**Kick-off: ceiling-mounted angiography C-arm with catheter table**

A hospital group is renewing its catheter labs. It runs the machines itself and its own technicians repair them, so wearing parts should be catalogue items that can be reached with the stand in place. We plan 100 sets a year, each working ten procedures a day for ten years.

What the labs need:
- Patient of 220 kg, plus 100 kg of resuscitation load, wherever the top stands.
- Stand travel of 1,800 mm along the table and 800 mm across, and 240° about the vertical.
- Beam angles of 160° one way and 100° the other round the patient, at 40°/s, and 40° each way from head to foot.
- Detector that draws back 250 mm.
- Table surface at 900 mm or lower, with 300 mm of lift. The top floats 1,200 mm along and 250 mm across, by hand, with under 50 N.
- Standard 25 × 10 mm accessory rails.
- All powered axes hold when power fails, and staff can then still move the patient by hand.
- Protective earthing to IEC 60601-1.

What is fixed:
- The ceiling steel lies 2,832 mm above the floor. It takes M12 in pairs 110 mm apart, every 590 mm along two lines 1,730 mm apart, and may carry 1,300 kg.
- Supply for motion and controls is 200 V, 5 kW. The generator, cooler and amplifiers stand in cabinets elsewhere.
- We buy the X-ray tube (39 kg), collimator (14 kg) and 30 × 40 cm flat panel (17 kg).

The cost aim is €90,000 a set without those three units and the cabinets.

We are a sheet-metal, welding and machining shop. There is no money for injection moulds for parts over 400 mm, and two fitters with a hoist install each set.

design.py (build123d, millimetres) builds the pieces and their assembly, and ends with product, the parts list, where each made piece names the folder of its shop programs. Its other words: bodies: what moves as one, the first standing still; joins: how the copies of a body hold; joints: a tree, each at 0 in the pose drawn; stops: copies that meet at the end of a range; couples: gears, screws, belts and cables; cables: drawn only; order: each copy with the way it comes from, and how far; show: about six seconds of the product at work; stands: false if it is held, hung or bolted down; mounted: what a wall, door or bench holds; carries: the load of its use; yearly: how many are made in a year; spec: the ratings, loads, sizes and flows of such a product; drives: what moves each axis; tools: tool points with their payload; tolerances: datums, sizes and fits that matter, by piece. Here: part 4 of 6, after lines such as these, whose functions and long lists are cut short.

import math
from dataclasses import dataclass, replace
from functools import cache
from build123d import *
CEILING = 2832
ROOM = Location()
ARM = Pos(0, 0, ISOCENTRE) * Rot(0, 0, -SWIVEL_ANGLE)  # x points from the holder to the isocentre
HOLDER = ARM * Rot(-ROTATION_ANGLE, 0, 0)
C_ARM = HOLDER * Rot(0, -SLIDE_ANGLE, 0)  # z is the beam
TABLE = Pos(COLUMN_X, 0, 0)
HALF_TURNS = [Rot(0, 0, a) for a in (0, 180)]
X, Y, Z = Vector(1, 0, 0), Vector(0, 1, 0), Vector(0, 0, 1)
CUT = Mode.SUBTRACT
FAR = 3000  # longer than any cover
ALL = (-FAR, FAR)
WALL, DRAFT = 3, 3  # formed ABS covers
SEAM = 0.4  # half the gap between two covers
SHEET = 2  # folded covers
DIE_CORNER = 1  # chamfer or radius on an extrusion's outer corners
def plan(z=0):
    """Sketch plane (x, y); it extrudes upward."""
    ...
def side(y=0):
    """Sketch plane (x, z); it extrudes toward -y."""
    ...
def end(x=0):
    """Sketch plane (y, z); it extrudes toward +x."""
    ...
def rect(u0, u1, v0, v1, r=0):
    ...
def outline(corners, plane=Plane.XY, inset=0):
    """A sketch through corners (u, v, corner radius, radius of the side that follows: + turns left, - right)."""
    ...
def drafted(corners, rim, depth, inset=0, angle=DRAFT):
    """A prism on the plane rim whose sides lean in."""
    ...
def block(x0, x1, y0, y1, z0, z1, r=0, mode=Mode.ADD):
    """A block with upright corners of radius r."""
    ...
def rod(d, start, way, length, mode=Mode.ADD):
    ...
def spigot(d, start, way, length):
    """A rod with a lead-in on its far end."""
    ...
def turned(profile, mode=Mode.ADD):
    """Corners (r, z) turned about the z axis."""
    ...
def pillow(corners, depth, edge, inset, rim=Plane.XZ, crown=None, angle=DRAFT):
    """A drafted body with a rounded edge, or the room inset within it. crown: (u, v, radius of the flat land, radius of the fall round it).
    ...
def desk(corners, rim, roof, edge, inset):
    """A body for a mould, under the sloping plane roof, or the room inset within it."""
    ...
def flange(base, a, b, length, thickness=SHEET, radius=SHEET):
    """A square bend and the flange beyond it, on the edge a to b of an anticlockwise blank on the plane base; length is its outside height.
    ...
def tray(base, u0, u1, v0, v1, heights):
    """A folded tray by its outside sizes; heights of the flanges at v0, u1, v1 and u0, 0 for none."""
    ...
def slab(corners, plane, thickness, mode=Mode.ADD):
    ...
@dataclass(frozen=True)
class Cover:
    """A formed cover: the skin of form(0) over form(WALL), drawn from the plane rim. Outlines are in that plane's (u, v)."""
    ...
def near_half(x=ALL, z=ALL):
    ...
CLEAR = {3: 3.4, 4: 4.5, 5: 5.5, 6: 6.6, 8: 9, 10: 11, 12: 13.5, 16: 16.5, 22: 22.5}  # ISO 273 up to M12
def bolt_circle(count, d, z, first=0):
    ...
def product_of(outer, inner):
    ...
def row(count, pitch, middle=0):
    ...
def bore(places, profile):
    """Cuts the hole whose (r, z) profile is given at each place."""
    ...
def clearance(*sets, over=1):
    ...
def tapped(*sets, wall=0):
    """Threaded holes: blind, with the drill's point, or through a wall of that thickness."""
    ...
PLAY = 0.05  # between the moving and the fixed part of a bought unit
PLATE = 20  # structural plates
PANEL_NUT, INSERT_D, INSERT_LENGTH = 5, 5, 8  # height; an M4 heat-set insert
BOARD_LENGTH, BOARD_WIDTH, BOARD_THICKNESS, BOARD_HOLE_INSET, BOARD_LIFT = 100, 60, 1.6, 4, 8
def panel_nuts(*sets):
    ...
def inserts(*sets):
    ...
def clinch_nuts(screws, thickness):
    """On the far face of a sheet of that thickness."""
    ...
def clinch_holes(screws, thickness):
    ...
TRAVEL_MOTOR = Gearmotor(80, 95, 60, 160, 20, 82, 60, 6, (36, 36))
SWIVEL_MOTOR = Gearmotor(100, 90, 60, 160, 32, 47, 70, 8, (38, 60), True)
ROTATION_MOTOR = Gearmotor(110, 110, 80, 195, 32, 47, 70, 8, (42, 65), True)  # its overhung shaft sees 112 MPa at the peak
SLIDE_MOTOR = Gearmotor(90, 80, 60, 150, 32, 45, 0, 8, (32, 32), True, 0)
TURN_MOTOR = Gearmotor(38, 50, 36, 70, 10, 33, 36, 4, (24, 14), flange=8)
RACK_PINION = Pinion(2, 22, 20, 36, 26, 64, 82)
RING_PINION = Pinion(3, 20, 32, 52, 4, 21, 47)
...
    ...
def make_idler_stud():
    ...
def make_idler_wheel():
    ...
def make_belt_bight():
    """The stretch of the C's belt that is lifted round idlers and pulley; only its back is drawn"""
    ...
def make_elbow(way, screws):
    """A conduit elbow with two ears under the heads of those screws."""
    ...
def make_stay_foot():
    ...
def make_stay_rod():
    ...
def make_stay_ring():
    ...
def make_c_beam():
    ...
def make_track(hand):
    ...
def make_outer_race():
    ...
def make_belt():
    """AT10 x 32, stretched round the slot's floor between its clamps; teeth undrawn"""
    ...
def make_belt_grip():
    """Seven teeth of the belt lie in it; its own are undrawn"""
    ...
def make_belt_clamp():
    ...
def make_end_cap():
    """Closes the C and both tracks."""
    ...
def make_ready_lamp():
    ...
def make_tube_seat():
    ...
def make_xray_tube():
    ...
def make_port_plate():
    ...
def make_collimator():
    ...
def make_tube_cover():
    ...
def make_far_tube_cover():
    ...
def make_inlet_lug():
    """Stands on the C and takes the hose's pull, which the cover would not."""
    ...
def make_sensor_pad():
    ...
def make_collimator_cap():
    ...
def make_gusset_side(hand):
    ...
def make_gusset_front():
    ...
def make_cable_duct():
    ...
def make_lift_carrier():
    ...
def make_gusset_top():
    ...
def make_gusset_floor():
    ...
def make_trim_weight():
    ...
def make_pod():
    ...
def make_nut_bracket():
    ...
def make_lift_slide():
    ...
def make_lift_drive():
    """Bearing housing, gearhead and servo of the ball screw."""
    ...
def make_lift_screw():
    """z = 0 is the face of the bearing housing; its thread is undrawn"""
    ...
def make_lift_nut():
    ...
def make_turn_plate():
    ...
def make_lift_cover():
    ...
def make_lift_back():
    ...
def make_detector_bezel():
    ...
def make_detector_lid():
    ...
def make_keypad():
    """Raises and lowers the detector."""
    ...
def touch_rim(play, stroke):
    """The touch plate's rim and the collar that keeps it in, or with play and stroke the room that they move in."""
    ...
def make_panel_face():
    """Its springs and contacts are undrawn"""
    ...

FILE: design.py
def make_flat_panel():
    length, width = FACE_LENGTH / 2, FACE_WIDTH / 2
    with BuildPart() as panel:
        block(-length - 18, length + 18, -width - 14, width + 14, FACE_Z + WALL, PANEL_TOP, 16)
        add(touch_rim(PLAY, TOUCH_STROKE), mode=CUT)
        for place in PANEL_SCREWS.places:
            rod(26, place.position - Z * PANEL_SCREWS.grip, -Z, PANEL_PLATE_TOP - PANEL_PLATE_THICKNESS - PANEL_TOP)
        block(-30, 30, -15, 15, PANEL_TOP, PANEL_TOP + 14)  # power and data sockets
        tapped(PANEL_SCREWS, BEZEL_SCREWS)
    return panel.part


def make_panel_plate():
    low = PANEL_PLATE_TOP - PANEL_PLATE_THICKNESS
    with BuildPart() as plate:
        block(-178, 178, -140, 140, low, PANEL_PLATE_TOP, 18)
        rod(PANEL_GROMMET.hole, (0, 0, low), Z, PANEL_PLATE_THICKNESS, CUT)
        clearance(PANEL_SCREWS)
        tapped(DETECTOR_OUTER_SCREWS, DETECTOR_STOP, LID_SCREWS, wall=PANEL_PLATE_THICKNESS)
    return plate.part


# ---------------------------------------------------------------- table: base, column and lift


def wedge(depth):
    """The bolt's nose, so deep into the rim."""
    tip, root = FLOOR_D / 2 - depth, LOCK_X[0]
    half = BOLT_WIDTH / 2 - (root - tip) * math.tan(math.radians(BOLT_TAPER))
    return [(tip, -half), (root, -BOLT_WIDTH / 2), (root, BOLT_WIDTH / 2), (tip, half)]


def make_floor_plate():
    with BuildPart() as plate:
        rod(FLOOR_D, (0, 0, 0), Z, FLOOR_THICKNESS)
        rod(FLOOR_GROMMET.hole, (0, 0, 0), Z, FLOOR_THICKNESS, CUT)
        with BuildSketch():
            with PolarLocations(0, NOTCHES):
                add(outline(wedge(BOLT_BITE + BOLT_RESERVE + 1)))
        extrude(amount=FLOOR_THICKNESS, mode=CUT)
        with PolarLocations(ANCHOR_R, 4, 45):
            Hole(8.75)  # M16 floor anchors
        with PolarLocations(ANCHOR_R, 4, 22.5):
            Hole(CLEAR[8] / 2)  # screws hold it here while its seat is milled
        ring_seat(PIVOT_RING, *PIVOT_RING.outer_seat(PIVOT_SEAT))
        tapped(PIVOT_OUTER_SCREWS, PIVOT_STOPS, FLOOR_CLIPS, wall=FLOOR_THICKNESS)
    return plate.part


def make_base_plate():
    with BuildPart() as plate:
        block(BASE_X[0] + 32, BASE_X[1] - 32, 40 - BASE_HALF, BASE_HALF - 40, BASE_Z, BASE_TOP, 30)
        slab([(-45, -84, 12), (-5, -84, 12), (-5, -17, 12), (TRANSFORMER_X[0] - 5, -17, 12), (TRANSFORMER_X[0] - 5, 17, 12), (-5, 17, 12), (-5, 84, 12), (-45, 84, 12)], plan(BASE_Z), PLATE, CUT)  # cable way
        slab(RISER_SLOT, plan(BASE_Z), PLATE, CUT)
        with Locations(*bolt_circle(4, 2 * ANCHOR_R, BASE_TOP, 45)):
            Hole(ANCHOR_ACCESS / 2)
        ring_seat(PIVOT_RING, *PIVOT_RING.inner_seat(PIVOT_SEAT))
        clearance(PIVOT_INNER_SCREWS, PIVOT_LOCK_SCREWS)
        tapped(JACK_SCREWS, PIVOT_DOG, TRANSFORMER_SCREWS, BASE_EARTH, PIVOT_SENSOR, wall=PLATE)
        tapped(BASE_COVER_SCREWS, BASE_CLIPS)
    return plate.part


def bolt_shank(play, ahead, back, mode=Mode.ADD):
    """The bolt's shank and the collar that ends its stroke, or with play and travel the room that they move in."""
    half, (low, high) = BOLT_WIDTH / 2 + play, BOLT_Z
    block(LOCK_X[0], 320, -half, half, low - play, high + play, mode=mode)
    block(310 - ahead, 320 + back, -half - 5, half + 5, low - play, high + play, mode=mode)


def make_pivot_lock():
    with BuildPart() as lock:
        block(*LOCK_X, -32, 32, 3, BASE_Z, 5)
        bolt_shank(BOLT_PLAY / 2, BOLT_RESERVE, BOLT_STROKE, CUT)
        tapped(PIVOT_LOCK_SCREWS.seen_from(PIVOT_LOCK))
    return lock.part


def make_pivot_bolt():
    with BuildPart() as part:
        bolt_shank(0, 0, 0)
        slab(wedge(BOLT_BITE), plan(BOLT_Z[0]), BOLT_Z[1] - BOLT_Z[0])
        chamfer(part.edges().filter_by(Axis.Z).group_by(Axis.X)[0], 2)
    return part.part


def make_column():
    x0, x1, half = COLUMN_FRONT, COLUMN_FRONT + COLUMN_SIDE, COLUMN_SIDE / 2
    with BuildPart() as column:
        block(x0, x1, -half, half, BASE_TOP, COLUMN_TOP, 2 * COLUMN_WALL)
        block(x0 + COLUMN_WALL, x1 - COLUMN_WALL, COLUMN_WALL - half, half - COLUMN_WALL, BASE_TOP, COLUMN_TOP, COLUMN_WALL, CUT)
        slab(COLUMN_WINDOW, end(x1 - 30), 30, CUT)
        for y in (half, GROOVE - half):
            for groove in BLOCK_GROOVES:
                slab(groove, side(y), GROOVE, CUT)
        tapped(COLUMN_BLOCK_SCREWS, wall=COLUMN_WALL - GROOVE)
    return column.part


def make_sleeve_bar():
    with BuildPart() as bar:
        block(-135, 135, -10, 10, 0, 25)
        tapped(LOWER_SLEEVE_SCREWS.seen_from(SLEEVE_BARS[1]), wall=20)
    return bar.part


def make_jack():
    half = JACK_SIDE / 2
    with BuildPart() as jack:
        block(-half, half, -half, half, -JACK_HEIGHT, 0, 8)
        block(-half, half, -78, 78, -JACK_HEIGHT, 15 - JACK_HEIGHT, 8)
        servo(80, 175, Pos(-half, 0, -43) * Rot(0, -90, 0))
        turned(journal(26, PLAY, 1), CUT)
        clearance(JACK_SCREWS.seen_from(JACK_PLACE), over=0)
    return jack.part


def make_jack_spindle():
    """Its thread is undrawn"""
    with BuildPart() as spindle:
        turned(journal(26, 0, 3))
        rod(30, (0, 0, 3), Z, BRIDGE_Z[1] + TABLE_LIFT_RANGE[1] + 10 - JACK_PLACE.position.Z)
    return spindle.part


def make_jack_nut():
    """The load nut, with the safety nut under its flange."""
    low, high = BRIDGE_Z
    with BuildPart() as nut:
        for d, z0, z1 in ((46, low, high), (76, low - 18, low), (46, low - 42, low - 17)):
            spigot(d, (JACK_X, 0, z0), Z, z1 - z0)
        rod(30 + 2 * PLAY, (JACK_X, 0, 0), Z, high, CUT)
        tapped(JACK_NUT_SCREWS)
    return nut.part


def make_bridge():
    with BuildPart() as bridge:
        block(JACK_X - 40, JACK_X + 40, -WING_Y, WING_Y, *BRIDGE_Z)
        rod(JACK_NUT_SEAT, (JACK_X, 0, BRIDGE_Z[0]), Z, BRIDGE_Z[1] - BRIDGE_Z[0], CUT)
        clearance(JACK_NUT_SCREWS)
        tapped(BRIDGE_SCREWS)
    return bridge.part

def wing_blank(hand):
    """The T-shaped plate that rides on the column and carries the two cross beds, before its grooves; hand 1 is the far one."""
    (front, rear), low, high = HOOD_X, COLUMN_STOPS_Z[0] - 9, HOOD_TOP - SHEET
    cable_ways = [corner for x0, x1 in WING_CABLE_WAYS for corner in ((x1, high), (x1, HEAD_Z[1], 10), (x0, HEAD_Z[1], 10), (x0, high))]
    profile = [
        (GUIDE_X - 62, low, 8), (GUIDE_X + 70, low, 20), (JACK_X + 45, BRIDGE_Z[0] - 15, 20), (JACK_X + 45, WING_LOW, 15), (DRIVE_BOX_X[1] - SHEET, WING_LOW), (DRIVE_BOX_X[1] - SHEET, BED_Z[0]),
        (rear, BED_Z[0]), (rear, high), *cable_ways, (front, high), (front, BED_Z[0]),
        (BEDS_X[0] - BED_HALF, BED_Z[0]), (BEDS_X[0] - BED_HALF, 728), (-262, WING_LOW), (-165, WING_LOW, 15), (-165, 560, 20),
    ]  # fmt: skip
    with BuildPart() as wing:
        slab(profile, side(hand * WING_MIDDLE + WING_THICKNESS / 2), WING_THICKNESS)
        clearance(replace(COLUMN_RAIL_SCREWS, grip=WING_THICKNESS), BRIDGE_SCREWS)
        tapped(UPPER_SLEEVE_POSTS, HOOD_POSTS, COLUMN_STOPS, TABLE_BOARD_POSTS, HEAD_EARTH, wall=WING_THICKNESS)
        tapped(BED_SCREWS, HEAD_COVER_SCREWS, DRIVE_BOX_SCREWS)
    return wing.part


def make_wing(hand):
    with BuildPart() as wing:
        add(wing_blank(hand))
        for groove in RAIL_GROOVES:
            slab(groove, side(hand * (WING_Y + GROOVE / 2) + GROOVE / 2), GROOVE, CUT)
    return wing.part


def make_transformer():
    (x0, x1), half = TRANSFORMER_X, TRANSFORMER_HALF
    with BuildPart() as transformer:
        block(x0, x1, -half - 24, half + 24, BASE_TOP, BASE_TOP + 6, 6)
        block(x0, x1, -half, half, BASE_TOP, TRANSFORMER_TOP, 12)
        clearance(TRANSFORMER_SCREWS, over=0)
        tapped(REAR_BOX_POSTS)
    return transformer.part


# ---------------------------------------------------------------- table: slides and top


def make_cross_bed():
    low, high = BED_Z
    half = [(BED_HALF, low, DIE_CORNER), (BED_HALF, high, DIE_CORNER), (BED_HALF - 6, high, DIE_CORNER), (BED_HALF - 6, BED_FLOOR)]
    section = half + [(-x, *rest) for x, *rest in reversed(half)]
    with BuildPart() as bed:
        slab(section, side(BED_LENGTH / 2), BED_LENGTH)
        clearance(BED_HOLES)
        tapped(CROSS_RAIL_SCREWS.seen_from(BED_PLACES[0]), BED_END_SCREWS.seen_from(BED_PLACES[0]), TAIL_HOLES, CLIP_HOLE)
    return bed.part


def make_bed_end():
    with BuildPart() as plate:
        slab(rect(-BED_HALF, BED_HALF, *BED_Z, 3), side(BED_END), BED_END)
        clearance(BED_END_HOLES)
        tapped(BED_BUFFER, wall=BED_END)
    return plate.part


def saddle_blank():
    """Before its seats are skimmed."""
    with BuildPart() as saddle:
        block(*SADDLE_X, -SADDLE_WIDTH / 2, SADDLE_WIDTH / 2, SADDLE_Z - SKIM, RIB_FOOT, 10)
        block(10, 120, -75, 75, SADDLE_Z - SKIM, RIB_FOOT, 25, CUT)
        with Locations(*SADDLE_MOUTHS):
            Hole(SADDLE_GROMMET.hole / 2)  # for the leads of the cross lock and the read head
        with Locations(*SADDLE_FIXTURE):
            Hole(CLEAR[8] / 2)
        clearance(CROSS_BLOCK_SCREWS)
        tapped(LONG_BLOCK_SCREWS, wall=SADDLE_THICKNESS)
    return saddle.part


def make_saddle():
    with BuildPart() as saddle:
        add(saddle_blank())
        for seats, z in ((CROSS_SEATS, SADDLE_Z - SKIM), (LONG_SEATS, RIB_FOOT - SKIM)):
            for seat in seats:
                slab(seat, plan(z), SKIM, CUT)
    return saddle.part


def make_long_rib():
    with BuildPart() as rib:
        block(*SADDLE_X, -RIB_THICKNESS / 2, RIB_THICKNESS / 2, RIB_FOOT, RIB_FOOT + RIB_HEIGHT)
        rod(RIB_HOLE, (LONG_LOCK_X, -RIB_THICKNESS / 2, RIB_HOLE_Z), Y, RIB_THICKNESS, CUT)
    return rib.part


def make_cross_rib():
    half = RIB_Y - RIB_THICKNESS / 2
    with BuildPart() as rib:
        block(-RIB_THICKNESS / 2, RIB_THICKNESS / 2, -half, half, RIB_FOOT, RIB_FOOT + RIB_HEIGHT)
        rod(RIB_HOLE, (-RIB_THICKNESS / 2, 0, RIB_HOLE_Z), X, RIB_THICKNESS, CUT)
    return rib.part


def make_buffer_lug():
    length, thickness, height = BUFFER_LUG
    with BuildPart() as lug:
        block(-length / 2, length / 2, -thickness / 2, thickness / 2, RIB_FOOT, RIB_FOOT + height)
        tapped(FLOAT_BUFFER, wall=length)
    return lug.part


def frame_section():
    (inner, upright, outer), (low, high) = FRAME_Y, FRAME_Z
    section = [(inner, LEDGE_Z, DIE_CORNER), (outer - 22, LEDGE_Z), (outer - 22, low, 2), (outer, low, 10), (outer, high, 18), (upright, high, 6), (upright, TOP_Z[0]), (inner, TOP_Z[0], DIE_CORNER)]
    return section, rect(upright + 9, outer - 12, 925, high - 12, 3)


def make_top_frame():
    section, hollow = frame_section()
    length, here = FRAME_X[1] - FRAME_X[0], FRAME_PLACES[0]
    with BuildPart() as frame:
        slab(section, end(-length / 2), length)
        slab(hollow, end(-length / 2), length, CUT)
        clearance(LONG_RAIL_SCREWS.seen_from(here))
        tapped(*(s.seen_from(here) for s in (TOP_SCREWS, FOOT_BOARD_SCREWS)), wall=TOP_Z[0] - LEDGE_Z)
        tapped(SIDE_RAIL_SCREWS.seen_from(here), FLOAT_STOPS.seen_from(here))
    return frame.part


def make_frame_cap():
    """Closes an end of the frame; its tongue enters the hollow, and its rim is bonded on."""
    (_, upright, outer), (low, high) = FRAME_Y, FRAME_Z
    half, wall, tongue, root = (outer - upright) / 2, 2.5, 1.7, 1
    corners, roof = rect(-half, half, low + 31, high, 7), Plane(Pos(34, 0, high) * Rot(0, 104, 0))
    with BuildPart() as cap:
        add(desk(corners, end(), roof, 4, 0))
        add(desk(corners, end(), roof, 4, wall), mode=CUT)
        add(drafted(rect(*row(2, tongue), 925, high - 12), Plane((32, 0, 0), -Y, -X), 40, angle=0.55))
        split(bisect_by=roof, keep=Keep.BOTTOM)
        ceiling = cap.faces().filter_by(roof).sort_by(Axis(roof.origin, roof.z_dir))[0]
        fillet(ceiling.inner_wires()[0].edges(), root)
    return cap.part


def make_tabletop():
    (tip, foot), (low, high), neck = TOP_X, TOP_Z, TOP_X[0] + 380
    with BuildPart() as top:
        slab([(tip, high - 11), (neck, high - 13), (neck + 80, high - 20), (FRAME_X[0] - 30, low), (foot, low), (foot, high), (tip, high)], side(TOP_HALF), 2 * TOP_HALF)
        slab(top_outline(0), plan(low), high - low, Mode.INTERSECT)
        clearance(TOP_SCREWS)
        bore(TOP_SCREWS.places, [(5, 1), (5, -TOP_SCREWS.grip - 1)])  # ISO 273 coarse
    return top.part


def top_outline(inset):
    (tip, foot), neck = TOP_X, TOP_X[0] + 380
    half = [(foot - inset, TOP_HALF - inset, 10), (neck + 90, TOP_HALF - inset, 80), (neck, 125 - inset, 60), (tip + inset, 125 - inset, 70)]
    return half + [(x, -y, r) for x, y, r in reversed(half)]


def make_mattress():
    with BuildPart() as mattress:
        slab(top_outline(2), plan(TOP_Z[1]), MATTRESS)
    return mattress.part


def make_foot_board():
    with BuildPart() as board:
        block(TOP_X[1] + 1, FRAME_X[1], -TOP_HALF, TOP_HALF, TOP_Z[0], TOP_Z[0] + PLATE, 6)
        clearance(FOOT_BOARD_SCREWS)
    return board.part


def make_side_rail():
    half = SIDE_RAIL_LENGTH / 2
    with BuildPart() as rail:
        block(-half, half, SIDE_RAIL_Y, SIDE_RAIL_Y + SIDE_RAIL[1], SIDE_RAIL_Z, SIDE_RAIL_Z + SIDE_RAIL[0])
        clearance(SIDE_RAIL_SCREWS.seen_from(FRAME_PLACES[0]))
    return rail.part


def make_rail_spacer():
    with BuildPart() as spacer:
        turned(rect(CLEAR[SIDE_RAIL_SCREWS.d] / 2, 8, 0, SIDE_RAIL_Y - FRAME_Y[2]))
    return spacer.part


# ---------------------------------------------------------------- table: covers


@cache
def base_form(inset):
    return pillow(rect(*BASE_X, -BASE_HALF, BASE_HALF, 52), BASE_TOP + WALL - 4, 22, inset, plan(4))


BASE_COVER = Cover(base_form, plan(4), windows=[rect(-186, 186, 1 - LOWER_SLEEVE[1], LOWER_SLEEVE[1] - 1, 20), rect(TRANSFORMER_X[0] - 30, TRANSFORMER_X[1] + 3, -148, 148, 11)])


def make_base_cover():
    return make_cover(BASE_COVER, BASE_COVER_SCREWS)


@cache
def rear_box_form(inset):
    low = BASE_TOP + WALL + 1
    height, lean = REAR_BOX_TOP - low, math.tan(math.radians(DRAFT))
    (x0, x1), half = REAR_BOX_X, REAR_BOX_HALF
    profile = [(x0, low - 9), (x1, low - 9), (x1 - 42, REAR_BOX_TOP, 95), (x0 + height * lean, REAR_BOX_TOP, 20)]
    with BuildPart() as body:
        extrude(outline(profile, side(FAR), inset), 2 * FAR, dir=-Y)
        add(drafted(rect(x0 - 50, x1 + 50, -half, half), plan(low), height + 9, inset), mode=Mode.INTERSECT)
        fillet([e for f in body.faces() if abs(f.normal_at().Y) > 0.9 for e in f.edges() if e.center().Z > low + 1], 14 - inset)
        add(pillow(rect(x0 + 140, INLET_END, 45 - half, half - 45, 30), height - 12, 16, inset, plan(low)))
    return body.part


REAR_BOX = Cover(rear_box_form, plan(BASE_TOP + WALL + 1))


def make_rear_box():
    return make_cover(REAR_BOX, REAR_BOX_SCREWS)


def make_sleeve(sizes, screws):
    """One of the two halves of a column cover."""
    length, width, low, high = sizes
    face, out = side(width), SLEEVE_R + SHEET
    blank = rect(out - length, length - out, low, high)
    with BuildPart() as sleeve:
        slab(blank, face, SHEET)
        for k in (1, 3):
            flange(face, blank[k][:2], blank[(k + 1) % 4][:2], width - SEAM, SHEET, SLEEVE_R)
        clearance(screws)
    return sleeve.part


HEAD_RIM = Plane((0, 0, HEAD_Z[1]), X, -Z)


@cache
def head_form(inset):
    (low, high), (nose, rear) = HEAD_Z, HEAD_X
    profile = [(nose, high + 9), (nose + 3, 733, 18), (-268, low, 60), (rear + 30, low, 16), (rear + 36, high + 9)]
    with BuildPart() as body:
        extrude(outline(profile, side(FAR), inset), 2 * FAR, dir=-Y)
        add(drafted(rect(nose - 50, rear + 90, -HEAD_HALF, HEAD_HALF), HEAD_RIM, high - low + 9, inset), mode=Mode.INTERSECT)
        fillet([e for f in body.faces() if abs(f.normal_at().Y) > 0.9 for e in f.edges() if e.center().Z < high - 1], 9 - inset)
    return body.part


HEAD_COVER = Cover(
    head_form, HEAD_RIM, near_half((-FAR, HEAD_X[1])), windows=[rect(-UPPER_SLEEVE[0] - 2, UPPER_SLEEVE[0] + 2, -40, UPPER_SLEEVE[1] + 4, 24), rect(LEAD_X - 12, LEAD_X + 12, -40, 12, 11)],
    notches=[(rect(HEAD_X[0] - 30, BEDS_X[0] + BED_HALF + 2, -30, HEAD_HALF + 30), HEAD_Z[1] - BED_Z[0] + 2)],
)  # fmt: skip


def make_head_cover():
    return make_cover(HEAD_COVER, HEAD_COVER_SCREWS)


def make_head_hood():
    with BuildPart() as hood:
        tray(Plane((0, 0, HOOD_TOP), X, -Z), *HOOD_X, -HOOD_HALF, HOOD_HALF, (HOOD_SKIRT, 0, HOOD_SKIRT, 0))
        slab(HOOD_SLOT, plan(HOOD_TOP - SHEET), SHEET, CUT)
        clearance(HOOD_SCREWS)
    return hood.part


def make_drive_box():
    depth = DRIVE_BOX_X[1] - DRIVE_BOX_X[0]
    with BuildPart() as box:
        tray(Plane((DRIVE_BOX_X[1], 0, 0), -Y, -X), -DRIVE_BOX_HALF, DRIVE_BOX_HALF, *DRIVE_BOX_Z, (depth, depth, 0, depth))
        clearance(DRIVE_BOX_SCREWS, DRIVE_LID_SCREWS, BATTERY_SCREWS, RELEASE_BUTTON)
        rod(LEAD_HOLE, MAT_LEAD.position, Z, SHEET, CUT)
    return box.part


def make_safety_mat():
    length, width, thickness = MAT_SIZE
    with BuildPart() as mat:
        block(DRIVE_BOX_X[0], DRIVE_BOX_X[0] + length, -width / 2, width / 2, DRIVE_BOX_Z[0] - thickness, DRIVE_BOX_Z[0], 6)
    return mat.part


def make_battery():
    (depth, width, height), back = BATTERY_SIZE, DRIVE_BOX_X[1] - SHEET
    with BuildPart() as battery:
        block(back - depth, back, -width / 2, width / 2, BATTERY_Z - height / 2, BATTERY_Z + height / 2, 4)
        tapped(BATTERY_SCREWS)
    return battery.part


def make_drive_lid():
    half = DRIVE_BOX_HALF - SHEET
    with BuildPart() as lid:
        tray(end(DRIVE_BOX_X[0]), -half, half, DRIVE_BOX_Z[0] + SHEET + 0.5, HEAD_Z[0] - 2, (0, 28, 0, 28))
        clinch_holes(DRIVE_LID_SCREWS, SHEET)
    return lid.part


def make_tail_cover():
    front, top, (deep, apron, shallow) = BEDS_X[1] + BED_HALF, BED_Z[1], TAIL_SKIRTS
    with BuildPart() as cover:
        tray(Plane((0, 0, top), X, -Z), front, TAIL_X, -TAIL_HALF, TAIL_HALF, (deep, deep, deep, apron))
        block(front + 3, TAIL_STEP, *ALL, 0, top - shallow, mode=CUT)
        clearance(TAIL_SCREWS)
        for place in TAIL_SCREWS.places:
            rod(DRIVER_HOLE, (TAIL_X, place.position.Y, place.position.Z), -X, SHEET, CUT)
    return cover.part


# ---------------------------------------------------------------- tableside console


@cache
def console_moulding(k):
    """Housing of the lever box (0) or the joystick console (1), with four cored bosses."""
    corners, rim, roof = rect(*CONSOLES_X[k], CONSOLE_FRONTS[k], CONSOLE_BACK, 9), plan(CONSOLE_Z[0]), Plane(CONSOLE_TOP)
    with BuildPart() as housing:
        add(desk(corners, rim, roof, 6, 0))
        if k:
            block(*row(2, SEAM_WIDTH, CONSOLE_SEAM_X), -FAR, CONSOLE_BACK - 10, *ALL, mode=CUT)
            add(desk(corners, rim, roof, 6, SEAM_DEPTH))
        add(desk(corners, rim, roof, 6, CONSOLE_WALL), mode=CUT)
        for place in inserts(CONSOLE_FLOOR_SCREWS[k]):
            height = (roof.origin - place.position).dot(roof.z_dir) / roof.z_dir.Z - CONSOLE_WALL
            with Locations(place):
                Cone(5.2, 4.5, height + 2, align=(Align.CENTER, Align.CENTER, Align.MAX))
            bore([place], [(INSERT_D / 2, 1), (INSERT_D / 2, -INSERT_LENGTH - 1), (2.1, 1 - height)])
    return housing.part


def make_console(k):
    with BuildPart() as housing:
        add(console_moulding(k))
        clearance(*((JOYSTICKS, PAN_GRIP, CONSOLE_STOP, CONSOLE_KEYS) if k else (LEVER_KEYS, LEVER)), over=0.5)
        for mouth, grommet in zip(LEAD_MOUTHS, (LINK_GROMMET, LINK_GROMMET, LEAD_GROMMET)):
            bore([mouth], [(grommet.hole / 2, 1), (grommet.hole / 2, -CONSOLE_WALL - 1)])
    return housing.part


def make_console_floor(k):
    """An extrusion that hooks over the accessory rail; a knob clamps it."""
    (x0, x1), front, top = CONSOLES_X[k], CONSOLE_FRONTS[k] + 3, CONSOLE_Z[0]
    outer, inner, lip, rail_top = -SIDE_RAIL_Y - SIDE_RAIL[1] - 0.3, 0.3 - SIDE_RAIL_Y, 6 - SIDE_RAIL_Y, SIDE_RAIL_Z + SIDE_RAIL[0]
    section = [
        (front, top - CONSOLE_FLOOR), (lip, top - CONSOLE_FLOOR, 2), (lip, SIDE_RAIL_Z - 0.5), (outer, SIDE_RAIL_Z - 0.5), (outer, rail_top), (inner, rail_top),
        (inner, rail_top - 3.5), (lip, rail_top - 3.5), (lip, rail_top + 8, 4), (CONSOLE_BACK + 0.8, rail_top + 8), (CONSOLE_BACK + 0.8, top), (front, top),
    ]  # fmt: skip
    with BuildPart() as floor:
        slab(section, end(x0 + 3), x1 - x0 - 6)
        clearance(CONSOLE_FLOOR_SCREWS[k])
        tapped(CLAMP_KNOBS, wall=SIDE_RAIL_Z - top + CONSOLE_FLOOR)
        if k:
            tapped(CONSOLE_BOARD_POSTS, wall=CONSOLE_FLOOR)
    return floor.part


# ---------------------------------------------------------------- assembly


def copies(part, frame, places):
    return [frame * place * part for place in places]


def fitted(s):
    return copies(make_threaded(s.kind, s.d, s.length, s.height), s.frame, s.places)


if __name__ == "__main__":
    assembly = Compound(children=[
        RAIL_PLACES[0] * make_ceiling_rail(),  # Far rail-1
        RAIL_PLACES[1] * make_ceiling_rail(True),  # Near rail-1
        *copies(make_strip(RAIL_LENGTH, RAIL_PINS), ROOM, RAIL_PLACES),  # Rail strip
        *copies(make_strip_pin(), ROOM, product_of(RAIL_PLACES, RAIL_PINS)),  # Rail pin
        *copies(make_limit_cam(), ROOM, LONG_CAMS),  # Long cam
        Pos(0, FESTOON_Y, CEILING) * make_festoon_track(),  # Festoon track-1
        *copies(make_rail_clamp(), ROOM, product_of(RAIL_PLACES, CLAMP_PLACES)),  # Rail clamp
        *copies(make_end_stop(), ROOM, product_of(RAIL_PLACES, STOP_PLACES)),  # End stop
        LONG_RACK * make_rack(LONG_RACK_TEETH),  # Long rack-1
        Pos(OUTLET) * make_hose_outlet(),  # Hose outlet-1
        *fitted(CLAMP_SCREWS),  # Rail clamp screw
        *fitted(END_STOP_SCREWS),  # End stop screw
        *fitted(LONG_BUFFERS),  # Long buffer
        *fitted(LONG_RACK_SCREWS),  # Long rack screw
        *fitted(LONG_CAM_SCREWS),  # Long cam screw
        TABLE * make_floor_plate(),  # Floor plate-1
        TABLE * Pos(0, 0, FLOOR_THICKNESS) * make_grommet(FLOOR_GROMMET),  # Floor grommet-1
        TABLE * PIVOT_SEAT * make_outer_ring(PIVOT_RING),  # Pivot outer ring-1
        *fitted(PIVOT_OUTER_SCREWS),  # Pivot floor screw
        *fitted(PIVOT_STOPS),  # Pivot stop
        TROLLEYS[0] * make_trolley(),  # First trolley-1
        TROLLEYS[1] * make_trolley(),  # Second trolley-1
        ROOM * make_truck(1),  # Far truck-1
        ROOM * make_truck(-1),  # Near truck-1
        RIGHT_TRACK * make_cross_beam(True),  # Right cross beam-1
        LEFT_TRACK * make_cross_beam(),  # Left cross beam-1
        *copies(make_beam_end(), ROOM, BEAM_END_PLACES),  # Beam end
        *copies(make_strip(2 * BEAM_HALF - 1, BEAM_PINS), ROOM, BEAM_STRIPS),  # Beam strip
        *copies(make_strip_pin(), ROOM, product_of(BEAM_STRIPS, BEAM_PINS)),  # Beam pin
        *copies(make_limit_cam(), ROOM, CROSS_CAMS),  # Cross cam
        *copies(make_guide_bracket(WEB), ROOM, LONG_GUIDE_PLACES),  # Long guide
        CROSS_RACK * make_rack(CROSS_RACK_TEETH),  # Cross rack-1
        ROOM * make_side_panel(-1),  # Left panel-1
        ROOM * make_side_panel(1),  # Right panel-1
        *copies(make_end_panel(), ROOM, HALF_TURNS),  # End panel
        LONG_DRIVE * make_gearmotor(TRAVEL_MOTOR),  # Long gearmotor-1
        *fitted(LONG_ROLLERS),  # Long roller
        *fitted(LONG_SIDE_ROLLERS),  # Long side roller
        *fitted(LONG_GUIDE_SCREWS),  # Long guide screw
        *fitted(BEAM_SCREWS),  # Beam screw
        *fitted(CROSS_BUFFERS),  # Cross buffer
        *fitted(CROSS_RACK_SCREWS),  # Cross rack screw
        *fitted(CARRIAGE_PANEL_SCREWS),  # Panel screw
        *fitted(LONG_MOTOR_SCREWS),  # Long motor screw
        *fitted(LONG_SENSOR),  # Long limit sensor
        *fitted(CROSS_CAM_SCREWS),  # Cross cam screw
        *fitted(TRUCK_EARTH),  # Truck earth stud

        LONG_PINION * make_output_shaft(TRAVEL_MOTOR, RACK_PINION.start),  # Long output shaft-1
        LONG_PINION * make_pinion(RACK_PINION),  # Long pinion-1
        *fitted(LONG_SET_SCREW),  # Long set screw
        ROOM * make_deck(),  # Deck-1
        ROOM * make_deck_cheek(1),  # Right deck cheek-1
        ROOM * make_deck_cheek(-1),  # Left deck cheek-1
        ROOM * make_tow_arm(),  # Tow arm-1
        HANGER * TOW_ARM_TIP.inverse() * make_tow_arm(),  # Tow arm-2
        *copies(make_guide_bracket(WEB), ROOM, CROSS_GUIDE_PLACES),  # Cross guide
        *copies(make_pan(), ROOM, HALF_TURNS),  # Pan
        CROSS_DRIVE * make_gearmotor(TRAVEL_MOTOR),  # Cross gearmotor-1
        SWIVEL_DRIVE * make_gearmotor(SWIVEL_MOTOR),  # Swivel gearmotor-1
        SWIVEL_SEAT * make_inner_ring(SWIVEL_RING),  # Swivel inner ring-1
        CARRIAGE_BOARD * Pos(0, 0, BOARD_LIFT) * make_board(),  # Carriage board-1
        *fitted(CARRIAGE_BOARD_POSTS),  # Carriage board post
        *fitted(CARRIAGE_BOARD_SCREWS),  # Carriage board screw
        *fitted(CROSS_ROLLERS),  # Cross roller
        *fitted(CROSS_SIDE_ROLLERS),  # Cross side roller
        *fitted(CROSS_GUIDE_SCREWS),  # Cross guide screw
        *fitted(CROSS_MOTOR_SCREWS),  # Cross motor screw
        *fitted(CROSS_SENSOR),  # Cross limit sensor
        *fitted(SWIVEL_MOTOR_SCREWS),  # Swivel motor screw
        *fitted(SWIVEL_INNER_SCREWS),  # Swivel deck screw
        *fitted(SWIVEL_SENSOR),  # Swivel tooth sensor
        *fitted(PAN_POSTS),  # Pan post
        *fitted(PAN_SCREWS),  # Pan screw
        *fitted(DECK_EARTH),  # Deck earth stud
        CROSS_PINION * make_output_shaft(TRAVEL_MOTOR, RACK_PINION.start),  # Cross output shaft-1
        CROSS_PINION * make_pinion(RACK_PINION),  # Cross pinion-1
        *fitted(CROSS_SET_SCREW),  # Cross set screw
        SWIVEL_PINION * make_output_shaft(SWIVEL_MOTOR, RING_PINION.start),  # Swivel output shaft-1
        SWIVEL_PINION * make_pinion(RING_PINION),  # Swivel pinion-1
        *fitted(SWIVEL_SET_SCREW),  # Swivel set screw
        ARM * make_head_plate(),  # Head plate-1
        *copies(make_arm_side(), ARM, ARM_SIDES),  # Arm side
        ARM * make_front_web(),  # Front web-1
        ARM * make_back_web(),  # Back web-1
        ARM * make_foot_plate(),  # Foot plate-1
        *copies(make_box_side(), ARM, BOX_SIDES),  # Box side
        ARM * make_box_hood(),  # Box hood-1
        ARM * Pos(STUB_START, 0, STUB_Z) * make_hose_rod(STUB_LENGTH),  # Stub rod-1
        ARM * TAPPED_KNUCKLES[0] * make_tapped_knuckle(),  # Stub knuckle-1
        ARM * TAPPED_KNUCKLES[0] * KNUCKLE_PIN * make_knuckle_pin(),  # Stub pin-1
        *copies(make_rear_bracket(), ARM, REAR_BRACKETS),  # Rear bracket
        *copies(make_clinch_nut(5), ARM, clinch_nuts(REAR_COVER_SCREWS, BRACKET_THICKNESS)),  # Bracket nut
        ARM * BOX_MOUTH * make_grommet(HOSE_COLLAR),  # Hose collar-1
        ARM * ROTATION_SEAT * Pos(0, 0, PLATE) * make_grommet(FOOT_GROMMET),  # Foot grommet-1
        ARM * make_arm_shell(),  # Arm shell-1
        ARM * other_hand(make_arm_shell()),  # Far arm shell-1
        ARM * make_back_cover(),  # Back cover-1
        ARM * other_hand(make_back_cover()),  # Far back cover-1
        ARM * make_rear_cover(),  # Rear cover-1
        ARM * other_hand(make_rear_cover()),  # Far rear cover-1
        *copies(make_panel_nut(16), ARM, panel_nuts(STOP_BUTTONS)),  # Stop button nut
        ARM * make_dome(),  # Dome-1
        ARM * SWIVEL_OUTER * make_outer_ring(SWIVEL_RING),  # Swivel outer ring-1
        ARM * ROTATION_SEAT * make_inner_ring(ROTATION_RING),  # Rotation inner ring-1
        ARM * ROTATION_DRIVE * make_gearmotor(ROTATION_MOTOR),  # Rotation gearmotor-1
        ARM * ARM_BOARD * Pos(0, 0, BOARD_LIFT) * make_board(),  # Arm board-1
        *fitted(ARM_BOARD_POSTS),  # Arm board post
        *fitted(ARM_BOARD_SCREWS),  # Arm board screw
        *fitted(SWIVEL_OUTER_SCREWS),  # Swivel head screw
        *fitted(SWIVEL_STOP),  # Swivel stop pin
        *fitted(ROTATION_INNER_SCREWS),  # Rotation foot screw
        *fitted(ROTATION_MOTOR_SCREWS),  # Rotation motor screw
        *fitted(ROTATION_SENSOR),  # Rotation tooth sensor
        *fitted(PIVOT_SCREWS[0]),  # First pivot screw
        *fitted(ARM_SHELL_POSTS),  # Arm shell post
        *fitted(ARM_SHELL_SCREWS),  # Arm shell screw
        *fitted(BACK_COVER_POSTS),  # Back cover post
        *fitted(BACK_COVER_SCREWS),  # Back cover screw
        *fitted(DOME_POSTS),  # Dome post
        *fitted(DOME_SCREWS),  # Dome screw
        *fitted(LOW_BRACKET_POSTS),  # Low bracket post
        *fitted(HIGH_BRACKET_POSTS),  # High bracket post
        *fitted(BRACKET_SCREWS),  # Rear bracket screw
        *fitted(REAR_COVER_SCREWS),  # Rear cover screw
        *fitted(STOP_BUTTONS),  # Stop button
        *fitted(FOOT_STOP),  # Foot stop pin
        *fitted(ARM_EARTH),  # Arm earth stud
        ARM * ROTATION_PINION * make_output_shaft(ROTATION_MOTOR, RING_PINION.start),  # Rotation output shaft-1
        ARM * ROTATION_PINION * make_pinion(RING_PINION),  # Rotation pinion-1
        *fitted(ROTATION_SET_SCREW),  # Rotation set screw
        ARM * Pos(PIVOTS[0] - KNUCKLE_D / 2, 0, ROD_Z[0]) * make_hose_rod(ROD_LENGTHS[0] - KNUCKLE_D),  # First rod-1
        ARM * BORED_KNUCKLES[0] * make_bored_knuckle(),  # First knuckle-1
        ARM * TAPPED_KNUCKLES[1] * make_tapped_knuckle(),  # Middle knuckle-1
        ARM * TAPPED_KNUCKLES[1] * KNUCKLE_PIN * make_knuckle_pin(),  # Middle pin-1
        ARM * BORED_KNUCKLES[0] * make_knuckle_bush(),  # First bush-1
        ARM * HOSE_RINGS[0] * make_hose_ring(),  # First hose ring-1
        ARM * HOSE_LINERS[0] * make_grommet(HOSE_LINER),  # First hose liner-1
        *fitted(PIVOT_SCREWS[1]),  # Second pivot screw
        ARM * Pos(PIVOTS[1] - KNUCKLE_D / 2, 0, ROD_Z[1]) * make_hose_rod(ROD_LENGTHS[1] - KNUCKLE_D / 2),  # Second rod-1
        ARM * BORED_KNUCKLES[1] * make_bored_knuckle(),  # Second knuckle-1
        ARM * BORED_KNUCKLES[1] * make_knuckle_bush(),  # Second bush-1
        *copies(make_hose_ring(), ARM, HOSE_RINGS[1:]),  # Second hose ring
        *copies(make_grommet(HOSE_LINER), ARM, HOSE_LINERS[1:]),  # Second hose liner
        HOLDER * make_holder_body(),  # Holder body-1
        HOLDER * make_holder_cheek(-1),  # Near cheek-1
        HOLDER * make_holder_cheek(1),  # Far cheek-1
        *copies(make_dowel(), HOLDER, CHEEK_DOWELS),  # Cheek dowel
        *copies(make_guide_bracket(TRACK_REACH), HOLDER, C_GUIDE_PLACES),  # C guide
        HOLDER * make_holder_cover(),  # Holder cover-1
        HOLDER * make_far_holder_cover(),  # Far holder cover-1
        HOLDER * make_elbow(ELBOW_WAY, ELBOW_SCREWS),  # Hose elbow-1
        HOLDER * make_stay_foot(),  # Stay foot-1
        HOLDER * make_stay_rod(),  # Stay rod-1
        HOLDER * Pos(STAY_RING) * make_stay_ring(),  # Stay ring-1
        HOLDER * Pos(STAY_RING + Z * STAY_PLATE) * make_grommet(STAY_LINER),  # Stay liner-1
        HOLDER * CHEEK_MOUTH * make_grommet(CHEEK_GROMMET),  # Cheek grommet-1
        HOLDER * make_idler_bar(),  # Idler bar-1
        *copies(make_idler_stud(), HOLDER, IDLER_STUDS.places),  # Idler stud
        HOLDER * make_belt_bight(),  # Belt bight-1
        HOLDER * ROTATION_SEAT * make_outer_ring(ROTATION_RING),  # Rotation outer ring-1
        HOLDER * SLIDE_MOTOR_PLACE * make_gearmotor(SLIDE_MOTOR),  # Slide gearmotor-1
        *fitted(ROTATION_OUTER_SCREWS),  # Rotation hub screw
        *fitted(ROTATION_STOP),  # Rotation stop pin
        *fitted(CHEEK_SCREWS),  # Cheek screw
        *fitted(C_ROLLERS),  # C roller
        *fitted(C_SIDE_ROLLERS),  # C side roller
        *fitted(C_GUIDE_SCREWS),  # C guide screw
        *fitted(C_GUIDE_JACKS),  # C guide jack
        *fitted(SLIDE_MOTOR_SCREWS),  # Slide motor screw
        *fitted(HOLDER_COVER_SCREWS),  # Holder cover screw
        *fitted(ELBOW_SCREWS),  # Elbow screw
        *fitted(STAY_SCREWS),  # Stay screw
        *fitted(IDLER_BAR_SCREWS),  # Idler bar screw
        *fitted(HOLDER_EARTH),  # Holder earth stud
        HOLDER * IDLER_PLACES[0] * make_idler_wheel(),  # Upper idler-1
        HOLDER * IDLER_PLACES[1] * make_idler_wheel(),  # Lower idler-1
        HOLDER * SLIDE_MOTOR_PLACE * make_output_shaft(SLIDE_MOTOR, PULLEY.start),  # Slide output shaft-1
        *fitted(SLIDE_SET_SCREW),  # Slide set screw
        HOLDER * SLIDE_MOTOR_PLACE * make_pulley(),  # Slide pulley-1
        C_ARM * make_c_beam(),  # C beam-1
        C_ARM * C_TRACKS[1] * make_track(1),  # Far track-1
        C_ARM * C_TRACKS[-1] * make_track(-1),  # Near track-1
        *copies(make_outer_race(), C_ARM, C_TRACKS.values()),  # Outer race
        C_ARM * make_belt(),  # Slide belt-1
        *copies(make_belt_grip(), C_ARM, BELT_CLAMP_PLACES),  # Belt grip
        *copies(make_belt_clamp(), C_ARM, BELT_CLAMP_PLACES),  # Belt clamp
        C_ARM * make_inlet_lug(),  # Inlet lug-1
        *copies(make_grommet(C_GROMMET), C_ARM, C_MOUTHS),  # C grommet
        C_ARM * Pos(INLET_X, C_HALF, INLET_Z) * Rot(-90, 0, 0) * make_grommet(LUG_GROMMET),  # Lug grommet-1
        C_ARM * Pos(POD_HOLE[0], C_HALF, POD_HOLE[1]) * Rot(-90, 0, 0) * make_grommet(POD_GROMMET),  # Pod grommet-1
        C_ARM * make_cable_duct(),  # Cable duct-1
        C_ARM * END_CAP_PLACE * make_end_cap(),  # End cap-1
        C_ARM * END_CAP_PLACE * READY_LAMP * make_ready_lamp(),  # Ready lamp-1
        C_ARM * make_tube_seat(),  # Tube seat-1
        C_ARM * make_xray_tube(),  # X-ray tube-1
        C_ARM * make_port_plate(),  # Port plate-1
        C_ARM * COLLIMATOR_SEAT * make_inner_ring(TURN_RING),  # Collimator inner ring-1
        C_ARM * COLLIMATOR_DRIVE * make_gearmotor(TURN_MOTOR),  # Collimator gearmotor-1
        C_ARM * make_tube_cover(),  # Tube cover-1
        C_ARM * make_far_tube_cover(),  # Far tube cover-1
        *copies(make_sensor_pad(), C_ARM, TUBE_PADS),  # Tube sensor
        C_ARM * make_elbow(INLET_WAY, INLET_SCREWS),  # Hose inlet-1
        C_ARM * make_gusset_side(-1),  # Near gusset-1
        C_ARM * make_gusset_side(1),  # Far gusset-1
        C_ARM * make_gusset_front(),  # Gusset front-1
        C_ARM * make_gusset_top(),  # Gusset top-1
        C_ARM * make_gusset_floor(),  # Gusset floor-1
        *copies(make_trim_weight(), C_ARM, WEIGHT_PLACES),  # Trim weight
        C_ARM * make_pod(),  # Pod-1
        C_ARM * make_lift_carrier(),  # Lift carrier-1
        *fitted(CARRIER_SCREWS),  # Lift carrier screw
        C_ARM * make_nut_bracket(),  # Nut bracket-1
        C_ARM * make_lift_nut(),  # Lift nut-1
        *copies(make_guide_block(LIFT_GUIDE), C_ARM, LIFT_BLOCKS),  # Lift block
        C_ARM * POD_BOARD * Pos(0, 0, BOARD_LIFT) * make_board(),  # Pod board-1
        *fitted(POD_BOARD_POSTS),  # Pod board post
        *fitted(POD_BOARD_SCREWS),  # Pod board screw
        *fitted(BELT_CLAMP_SCREWS),  # Belt clamp screw
        *fitted(END_CAP_SCREWS),  # End cap screw
        *fitted(SEAT_SCREWS),  # Seat screw
        *fitted(TUBE_SCREWS),  # Tube screw
        *fitted(PORT_SCREWS),  # Port plate screw
        *fitted(COLLIMATOR_INNER_SCREWS),  # Collimator plate screw
        *fitted(COLLIMATOR_STOPS),  # Collimator stop
        *fitted(COLLIMATOR_MOTOR_SCREWS),  # Collimator motor screw
        *fitted(TUBE_POSTS),  # Tube cover post
        *fitted(TUBE_COVER_SCREWS),  # Tube cover screw
        *fitted(FLOOR_SCREWS),  # Gusset floor screw
        *fitted(WEIGHT_SCREWS),  # Weight screw
        *fitted(POD_SCREWS),  # Pod screw
        *fitted(NUT_BRACKET_SCREWS),  # Nut bracket screw
        *fitted(LIFT_NUT_SCREWS),  # Lift nut screw
        *fitted(LIFT_BLOCK_SCREWS),  # Lift block screw
        *fitted(TRACK_SCREWS),  # Track screw
        *fitted(HEAD_STOPS),  # C head stop
        *fitted(FOOT_END_STOPS),  # C foot stop
        *fitted(INLET_POSTS),  # Inlet post
        *fitted(INLET_SCREWS),  # Inlet screw
        *fitted(TUBE_EARTH),  # C earth stud
        C_ARM * COLLIMATOR_PINION * make_output_shaft(TURN_MOTOR, TURN_PINION.start),  # Collimator output shaft-1
        C_ARM * COLLIMATOR_PINION * make_pinion(TURN_PINION),  # Collimator pinion-1
        *fitted(COLLIMATOR_SET_SCREW),  # Collimator set screw
        C_ARM * COLLIMATOR_SEAT * make_outer_ring(TURN_RING),  # Collimator outer ring-1
        C_ARM * make_collimator(),  # Collimator-1
        C_ARM * make_collimator_cap(),  # Collimator cap-1
        *copies(make_sensor_pad(), C_ARM, CAP_PADS),  # Cap sensor
        *fitted(COLLIMATOR_OUTER_SCREWS),  # Collimator screw
        *fitted(COLLIMATOR_DOG),  # Collimator dog
        *fitted(CAP_SCREWS),  # Cap screw
        C_ARM * make_lift_slide(),  # Lift slide-1
        *copies(make_guide_rail(LIFT_GUIDE), C_ARM, LIFT_RAILS),  # Lift rail
        C_ARM * make_lift_drive(),  # Lift servo-1
        C_ARM * make_turn_plate(),  # Turn plate-1
        C_ARM * DETECTOR_SEAT * make_inner_ring(TURN_RING),  # Detector inner ring-1
        C_ARM * DETECTOR_DRIVE * make_gearmotor(TURN_MOTOR),  # Detector gearmotor-1
        C_ARM * make_lift_cover(),  # Lift cover-1
        C_ARM * other_hand(make_lift_cover()),  # Far lift cover-1
        C_ARM * make_lift_back(),  # Lift back-1
        *fitted(LIFT_BACK_POSTS),  # Lift back post
        *fitted(LIFT_BACK_SCREWS),  # Lift back screw
        *fitted(LIFT_RAIL_SCREWS),  # Lift rail screw
        *fitted(LIFT_STOPS),  # Lift stop
        *fitted(LIFT_DRIVE_SCREWS),  # Lift drive screw
        *fitted(TURN_PLATE_SCREWS),  # Turn plate screw
        *fitted(DETECTOR_INNER_SCREWS),  # Detector plate screw
        *fitted(DETECTOR_MOTOR_SCREWS),  # Detector motor screw
        *fitted(LIFT_POSTS),  # Lift cover post
        *fitted(LIFT_COVER_SCREWS),  # Lift cover screw
        C_ARM * LIFT_SCREW_PLACE * make_lift_screw(),  # Lift screw-1
        C_ARM * DETECTOR_PINION * make_output_shaft(TURN_MOTOR, TURN_PINION.start),  # Detector output shaft-1
        C_ARM * DETECTOR_PINION * make_pinion(TURN_PINION),  # Detector pinion-1
        *fitted(DETECTOR_SET_SCREW),  # Detector set screw
        C_ARM * DETECTOR_SEAT * make_outer_ring(TURN_RING),  # Detector outer ring-1
        C_ARM * make_panel_plate(),  # Panel plate-1
        C_ARM * make_flat_panel(),  # Flat panel-1
        C_ARM * make_panel_face(),  # Panel face-1

        *copies(make_keypad(), C_ARM, KEYPADS),  # Keypad
        *copies(make_sensor_pad(), C_ARM, BEZEL_PADS),  # Bezel sensor
        C_ARM * Pos(0, 0, PANEL_PLATE_TOP - PANEL_PLATE_THICKNESS) * Rot(180, 0, 0) * make_grommet(PANEL_GROMMET),  # Panel grommet-1
        C_ARM * make_detector_bezel(),  # Detector bezel-1
        C_ARM * make_detector_lid(),  # Detector lid-1
        *fitted(DETECTOR_OUTER_SCREWS),  # Detector ring screw
        *fitted(DETECTOR_STOP),  # Detector stop pin
        *fitted(PANEL_SCREWS),  # Flat panel screw
        *fitted(LID_SCREWS),  # Lid screw
        *fitted(BEZEL_SCREWS),  # Bezel screw
        TABLE * make_base_plate(),  # Base plate-1
        TABLE * make_column(),  # Column-1
        *copies(make_sleeve_bar(), TABLE, SLEEVE_BARS),  # Sleeve bar
        TABLE * PIVOT_SEAT * make_inner_ring(PIVOT_RING),  # Pivot inner ring-1
        TABLE * PIVOT_LOCK * make_pivot_lock(),  # Pivot lock-1
        TABLE * JACK_PLACE * make_jack(),  # Jack-1
        *copies(make_guide_block(COLUMN_GUIDE), TABLE, COLUMN_BLOCKS),  # Column block
        TABLE * make_transformer(),  # Transformer-1
        TABLE * make_base_cover(),  # Base cover-1
        TABLE * make_rear_box(),  # Rear box-1
        *copies(make_sleeve(LOWER_SLEEVE, LOWER_SLEEVE_SCREWS), TABLE, HALF_TURNS),  # Lower sleeve
        *fitted(PIVOT_INNER_SCREWS),  # Pivot base screw
        *fitted(PIVOT_DOG),  # Pivot dog
        *fitted(PIVOT_LOCK_SCREWS),  # Pivot lock screw
        *fitted(BASE_EARTH),  # Base earth stud
        *fitted(PIVOT_SENSOR),  # Pivot angle sensor
        *fitted(JACK_SCREWS),  # Jack screw
        *fitted(COLUMN_BLOCK_SCREWS),  # Column block screw
        *fitted(TRANSFORMER_SCREWS),  # Transformer screw
        *fitted(BASE_COVER_SCREWS),  # Base cover screw
        *fitted(REAR_BOX_POSTS),  # Rear box post
        *fitted(REAR_BOX_SCREWS),  # Rear box screw
        *fitted(LOWER_SLEEVE_SCREWS),  # Lower sleeve screw
        TABLE * PIVOT_LOCK * make_pivot_bolt(),  # Pivot bolt-1
        TABLE * JACK_PLACE * make_jack_spindle(),  # Jack spindle-1
        TABLE * make_jack_nut(),  # Jack nut-1
        TABLE * make_bridge(),  # Bridge-1
        TABLE * make_wing(1),  # Far wing-1
        TABLE * make_wing(-1),  # Near wing-1
        *copies(make_guide_rail(COLUMN_GUIDE), TABLE, COLUMN_RAILS),  # Column rail
        *copies(make_cross_bed(), TABLE, BED_PLACES),  # Cross bed
        *copies(make_bed_end(), TABLE, BED_END_PLACES),  # Bed end
        *copies(make_guide_rail(CROSS_GUIDE), TABLE, CROSS_RAILS),  # Cross rail
        *copies(make_sleeve(UPPER_SLEEVE, UPPER_SLEEVE_SCREWS), TABLE, HALF_TURNS),  # Upper sleeve
        TABLE * make_head_cover(),  # Head cover-1
        TABLE * other_hand(make_head_cover()),  # Far head cover-1
        TABLE * make_head_hood(),  # Head hood-1
        TABLE * make_drive_box(),  # Drive box-1
        TABLE * make_safety_mat(),  # Safety mat-1
        TABLE * make_battery(),  # Buffer battery-1
        *copies(make_panel_nut(16), TABLE, panel_nuts(RELEASE_BUTTON)),  # Release nut
        *fitted(RELEASE_BUTTON),  # Release button
        *fitted(BATTERY_SCREWS),  # Battery screw
        *fitted(HOOD_POSTS),  # Hood post
        *fitted(HOOD_SCREWS),  # Hood screw
        TABLE * make_drive_lid(),  # Drive lid-1
        *copies(make_clinch_nut(4), TABLE, clinch_nuts(DRIVE_LID_SCREWS, SHEET)),  # Lid nut
        TABLE * make_tail_cover(),  # Tail cover-1
        TABLE * TABLE_BOARD * Pos(0, 0, BOARD_LIFT) * make_board(),  # Table board-1
        *fitted(TABLE_BOARD_POSTS),  # Table board post
        *fitted(TABLE_BOARD_SCREWS),  # Table board screw
        *fitted(JACK_NUT_SCREWS),  # Jack nut screw
        *fitted(BRIDGE_SCREWS),  # Bridge screw
        *fitted(COLUMN_RAIL_SCREWS),  # Column rail screw
        *fitted(COLUMN_STOPS),  # Column stop
        *fitted(BED_SCREWS),  # Bed screw
        *fitted(BED_END_SCREWS),  # Bed end screw
        *fitted(CROSS_RAIL_SCREWS),  # Cross rail screw
        *fitted(UPPER_SLEEVE_POSTS),  # Upper sleeve post
        *fitted(UPPER_SLEEVE_SCREWS),  # Upper sleeve screw
        *fitted(HEAD_COVER_SCREWS),  # Head cover screw
        *fitted(DRIVE_BOX_SCREWS),  # Drive box screw
        *fitted(DRIVE_LID_SCREWS),  # Drive lid screw
        *fitted(TAIL_SCREWS),  # Tail cover screw
        *fitted(BED_BUFFERS),  # Cross float buffer
        *fitted(LEAD_CLIPS),  # Lead clip
        *fitted(HEAD_EARTH),  # Table head earth stud
        TABLE * make_saddle(),  # Saddle-1
        *copies(make_long_rib(), TABLE, LONG_RIBS),  # Long rib
        *copies(make_cross_rib(), TABLE, CROSS_RIBS),  # Cross rib
        *copies(make_buffer_lug(), TABLE, BUFFER_LUGS),  # Buffer lug
        *copies(make_grommet(SADDLE_GROMMET), TABLE, SADDLE_MOUTHS),  # Saddle grommet
        *copies(make_guide_block(CROSS_GUIDE), TABLE, CROSS_BLOCKS),  # Cross block
        TABLE * CROSS_RAILS[1] * make_guide_block(CROSS_GUIDE, True),  # Cross lock-1
        *copies(make_guide_block(LONG_GUIDE), TABLE, LONG_BLOCKS),  # Long block
        TABLE * LONG_LOCK * make_guide_block(LONG_GUIDE, True),  # Long lock-1
        TABLE * LONG_READER * make_guide_block(LONG_GUIDE),  # Long read head-1
        TABLE * CROSS_RAILS[0] * make_guide_block(CROSS_GUIDE),  # Cross read head-1
        *fitted(CROSS_BLOCK_SCREWS),  # Cross block screw
        *fitted(LONG_BLOCK_SCREWS),  # Long block screw
        *fitted(FLOAT_BUFFERS),  # Long float buffer
        *copies(make_guide_rail(LONG_GUIDE), TABLE, LONG_RAILS),  # Long rail
        *copies(make_top_frame(), TABLE, FRAME_PLACES),  # Top frame
        *copies(make_frame_cap(), TABLE, FRAME_CAPS),  # Frame cap
        TABLE * make_tabletop(),  # Tabletop-1
        TABLE * make_mattress(),  # Mattress-1
        TABLE * make_foot_board(),  # Foot board-1
        *copies(make_side_rail(), TABLE, FRAME_PLACES),  # Side rail
        *copies(make_rail_spacer(), TABLE, RAIL_SPACERS),  # Rail spacer
        TABLE * make_console(0),  # Lever box-1
        TABLE * make_console(1),  # Console-1
        TABLE * make_console_floor(0),  # Lever box floor-1
        TABLE * make_console_floor(1),  # Console floor-1
        *copies(make_panel_nut(16), TABLE, panel_nuts(CONSOLE_STOP, CONSOLE_KEYS, LEVER_KEYS)),  # Key nut
        *copies(make_panel_nut(22), TABLE, panel_nuts(JOYSTICKS, PAN_GRIP, LEVER)),  # Stick nut
        *copies(make_insert(), TABLE, inserts(*CONSOLE_FLOOR_SCREWS)),  # Floor insert
        *copies(make_grommet(LINK_GROMMET), TABLE, LEAD_MOUTHS[:2]),  # Link grommet
        TABLE * LEAD_MOUTHS[2] * make_grommet(LEAD_GROMMET),  # Lead grommet-1
        TABLE * CONSOLE_BOARD * Pos(0, 0, BOARD_LIFT) * make_board(),  # Console board-1
        *fitted(CONSOLE_BOARD_POSTS),  # Console board post
        *fitted(CONSOLE_BOARD_SCREWS),  # Console board screw
        *fitted(LONG_RAIL_SCREWS),  # Long rail screw
        *fitted(FLOAT_STOPS),  # Float stop
        *fitted(TOP_SCREWS),  # Tabletop screw
        *fitted(FOOT_BOARD_SCREWS),  # Foot board screw
        *fitted(SIDE_RAIL_SCREWS),  # Side rail screw
        *fitted(JOYSTICKS),  # Joystick
        *fitted(PAN_GRIP),  # Pan grip
        *fitted(CONSOLE_STOP),  # Console stop button
        *fitted(CONSOLE_KEYS),  # Console key
        *fitted(LEVER_KEYS),  # Lever box key
        *fitted(LEVER),  # Control lever
        *fitted(CLAMP_KNOBS),  # Console clamp knob
        *fitted(CONSOLE_FLOOR_SCREWS[0]),  # Lever box screw
        *fitted(CONSOLE_FLOOR_SCREWS[1]),  # Console screw
    ])  # fmt: skip

# ---------------------------------------------------------------- pieces, link by link
STEEL, SHEET_STEEL, GEAR_STEEL, STAINLESS = "structural steel S355", "steel DC01", "alloy steel 42CrMo4", "stainless steel 304"
ALUMINIUM, PROFILE, SHEET_ALUMINIUM, CAST_ALUMINIUM, ABS = "aluminium 6061-T6", "aluminium 6063-T6", "aluminium 5052-H32", "aluminium A356", "ABS"
WHITE, BLUE, PRIMER, WHITE_ABS, BLUE_ABS = "#f1efec paint", "#b9cbe6 paint", "light grey paint", "#f1efec plastic", "#b9cbe6 plastic"
HARD_STEEL, TRACK_STEEL = "wear steel 450 HB", "stainless steel 420"  # what rollers run on
ZINC, BRIGHT, BLACKENED, MOTOR_BLACK, RUBBER = "zinc steel", "stainless steel", "blackened steel", "black paint", "light grey rubber"

SERVO = "200 V AC servo with 24 V brake and absolute encoder"
LONG_UNIT, CROSS_UNIT = (f"{axis} gearmotor: 400 W {SERVO}, planetary gearbox 40:1" for axis in ("long travel", "cross travel"))
SWIVEL_UNIT, ROTATION_UNIT = f"400 W {SERVO}, right-angle gearbox 160:1", f"750 W {SERVO}, right-angle gearbox 60:1, brake 5 N m at the motor and 300 N m at the output shaft"
SLIDE_UNIT, LIFT_UNIT = f"400 W {SERVO}, worm gearbox 80:1 with {SLIDE_MOTOR.shaft} mm shaft, brake 104 N m at the output shaft", f"ball screw drive 16 x {LIFT_LEAD} with 100 W {SERVO}, planetary gearbox 3:1"
COLLIMATOR_UNIT, DETECTOR_UNIT = (f"{axis} servo motor 24 V 20 W with brake and multi-turn absolute encoder, planetary gearbox 100:1" for axis in ("collimator", "detector"))
JACK_UNIT = f"lead screw jack Tr30 x 6, worm 12:1, with safety nut and 750 W {SERVO}"
BELT, IDLER_UNIT = "open-ended timing belt AT10 x 32 with steel cords, 3100 long, 5000 N", f"flat idler {IDLER_D} x 32 on a sealed M20 stud with lockable eccentric of {IDLER_ECCENTRIC} mm"
BOLT_UNIT = f"solenoid locking bolt 16 x 8 with tapered nose, lapped into its guide, stroke {BOLT_STROKE + BOLT_RESERVE}, spring applied, released by 24 V 12 W"
FESTOON = f"festoon track 40 x 40 x {FESTOON_X[1] - FESTOON_X[0]:g} with three stops, two hose trolleys with saddles R{HOSE_BEND} and buffer bars, and a tow rope {TOW_ROPE_D} x {TOW_ROPE_LENGTH:g}"
PROXIMITY = "self-adhesive capacitive proximity sensor, 24 V 0.2 W"
SWIVEL_BEARING, ROTATION_BEARING, PIVOT_BEARING, COLLIMATOR_BEARING, DETECTOR_BEARING = (
    f"sealed crossed-roller {use} ring {r.bore} x {r.outside} x {r.height + 2 * r.seat}" + (f", {r.teeth} teeth m{r.pinion.module}" if r.teeth else "")
    for use, r in (("swivel", SWIVEL_RING), ("rotation", ROTATION_RING), ("pivot", PIVOT_RING), ("collimator", TURN_RING), ("detector", TURN_RING))
)
LIFT_RAIL, CROSS_RAIL, LONG_RAIL = (f"linear ball guide, rail {g.width} x {g.length}" for g in (LIFT_GUIDE, CROSS_GUIDE, LONG_GUIDE))
COLUMN_RAIL = f"linear roller guide size 25, rail {COLUMN_GUIDE.width} x {COLUMN_GUIDE.length}, 57 kN static a block"
READ_HEAD = "absolute magnetic read head for a size {} guide rail, with its scale tape, RS-485, 24 V 1 W"
PANEL_UNIT = "flat-panel X-ray detector 30 x 40 cm, 24 V 45 W, with grid and sprung carbon touch plate on two break contacts"
BUSH, SPRING_PIN, STRIP_PIN = "flanged bronze bush 16 x 18 x 40", "slotted spring pin 6 x 24", f"slotted spring pin {STRIP_PIN_D} x {STRIP_PIN_LENGTH}"
CONDUIT = f"corrugated conduit NW 80, {HOSE_D} outside"
STANDARDS = {"cap": "ISO4762", "button": "ISO7380", "set": "ISO4026"}
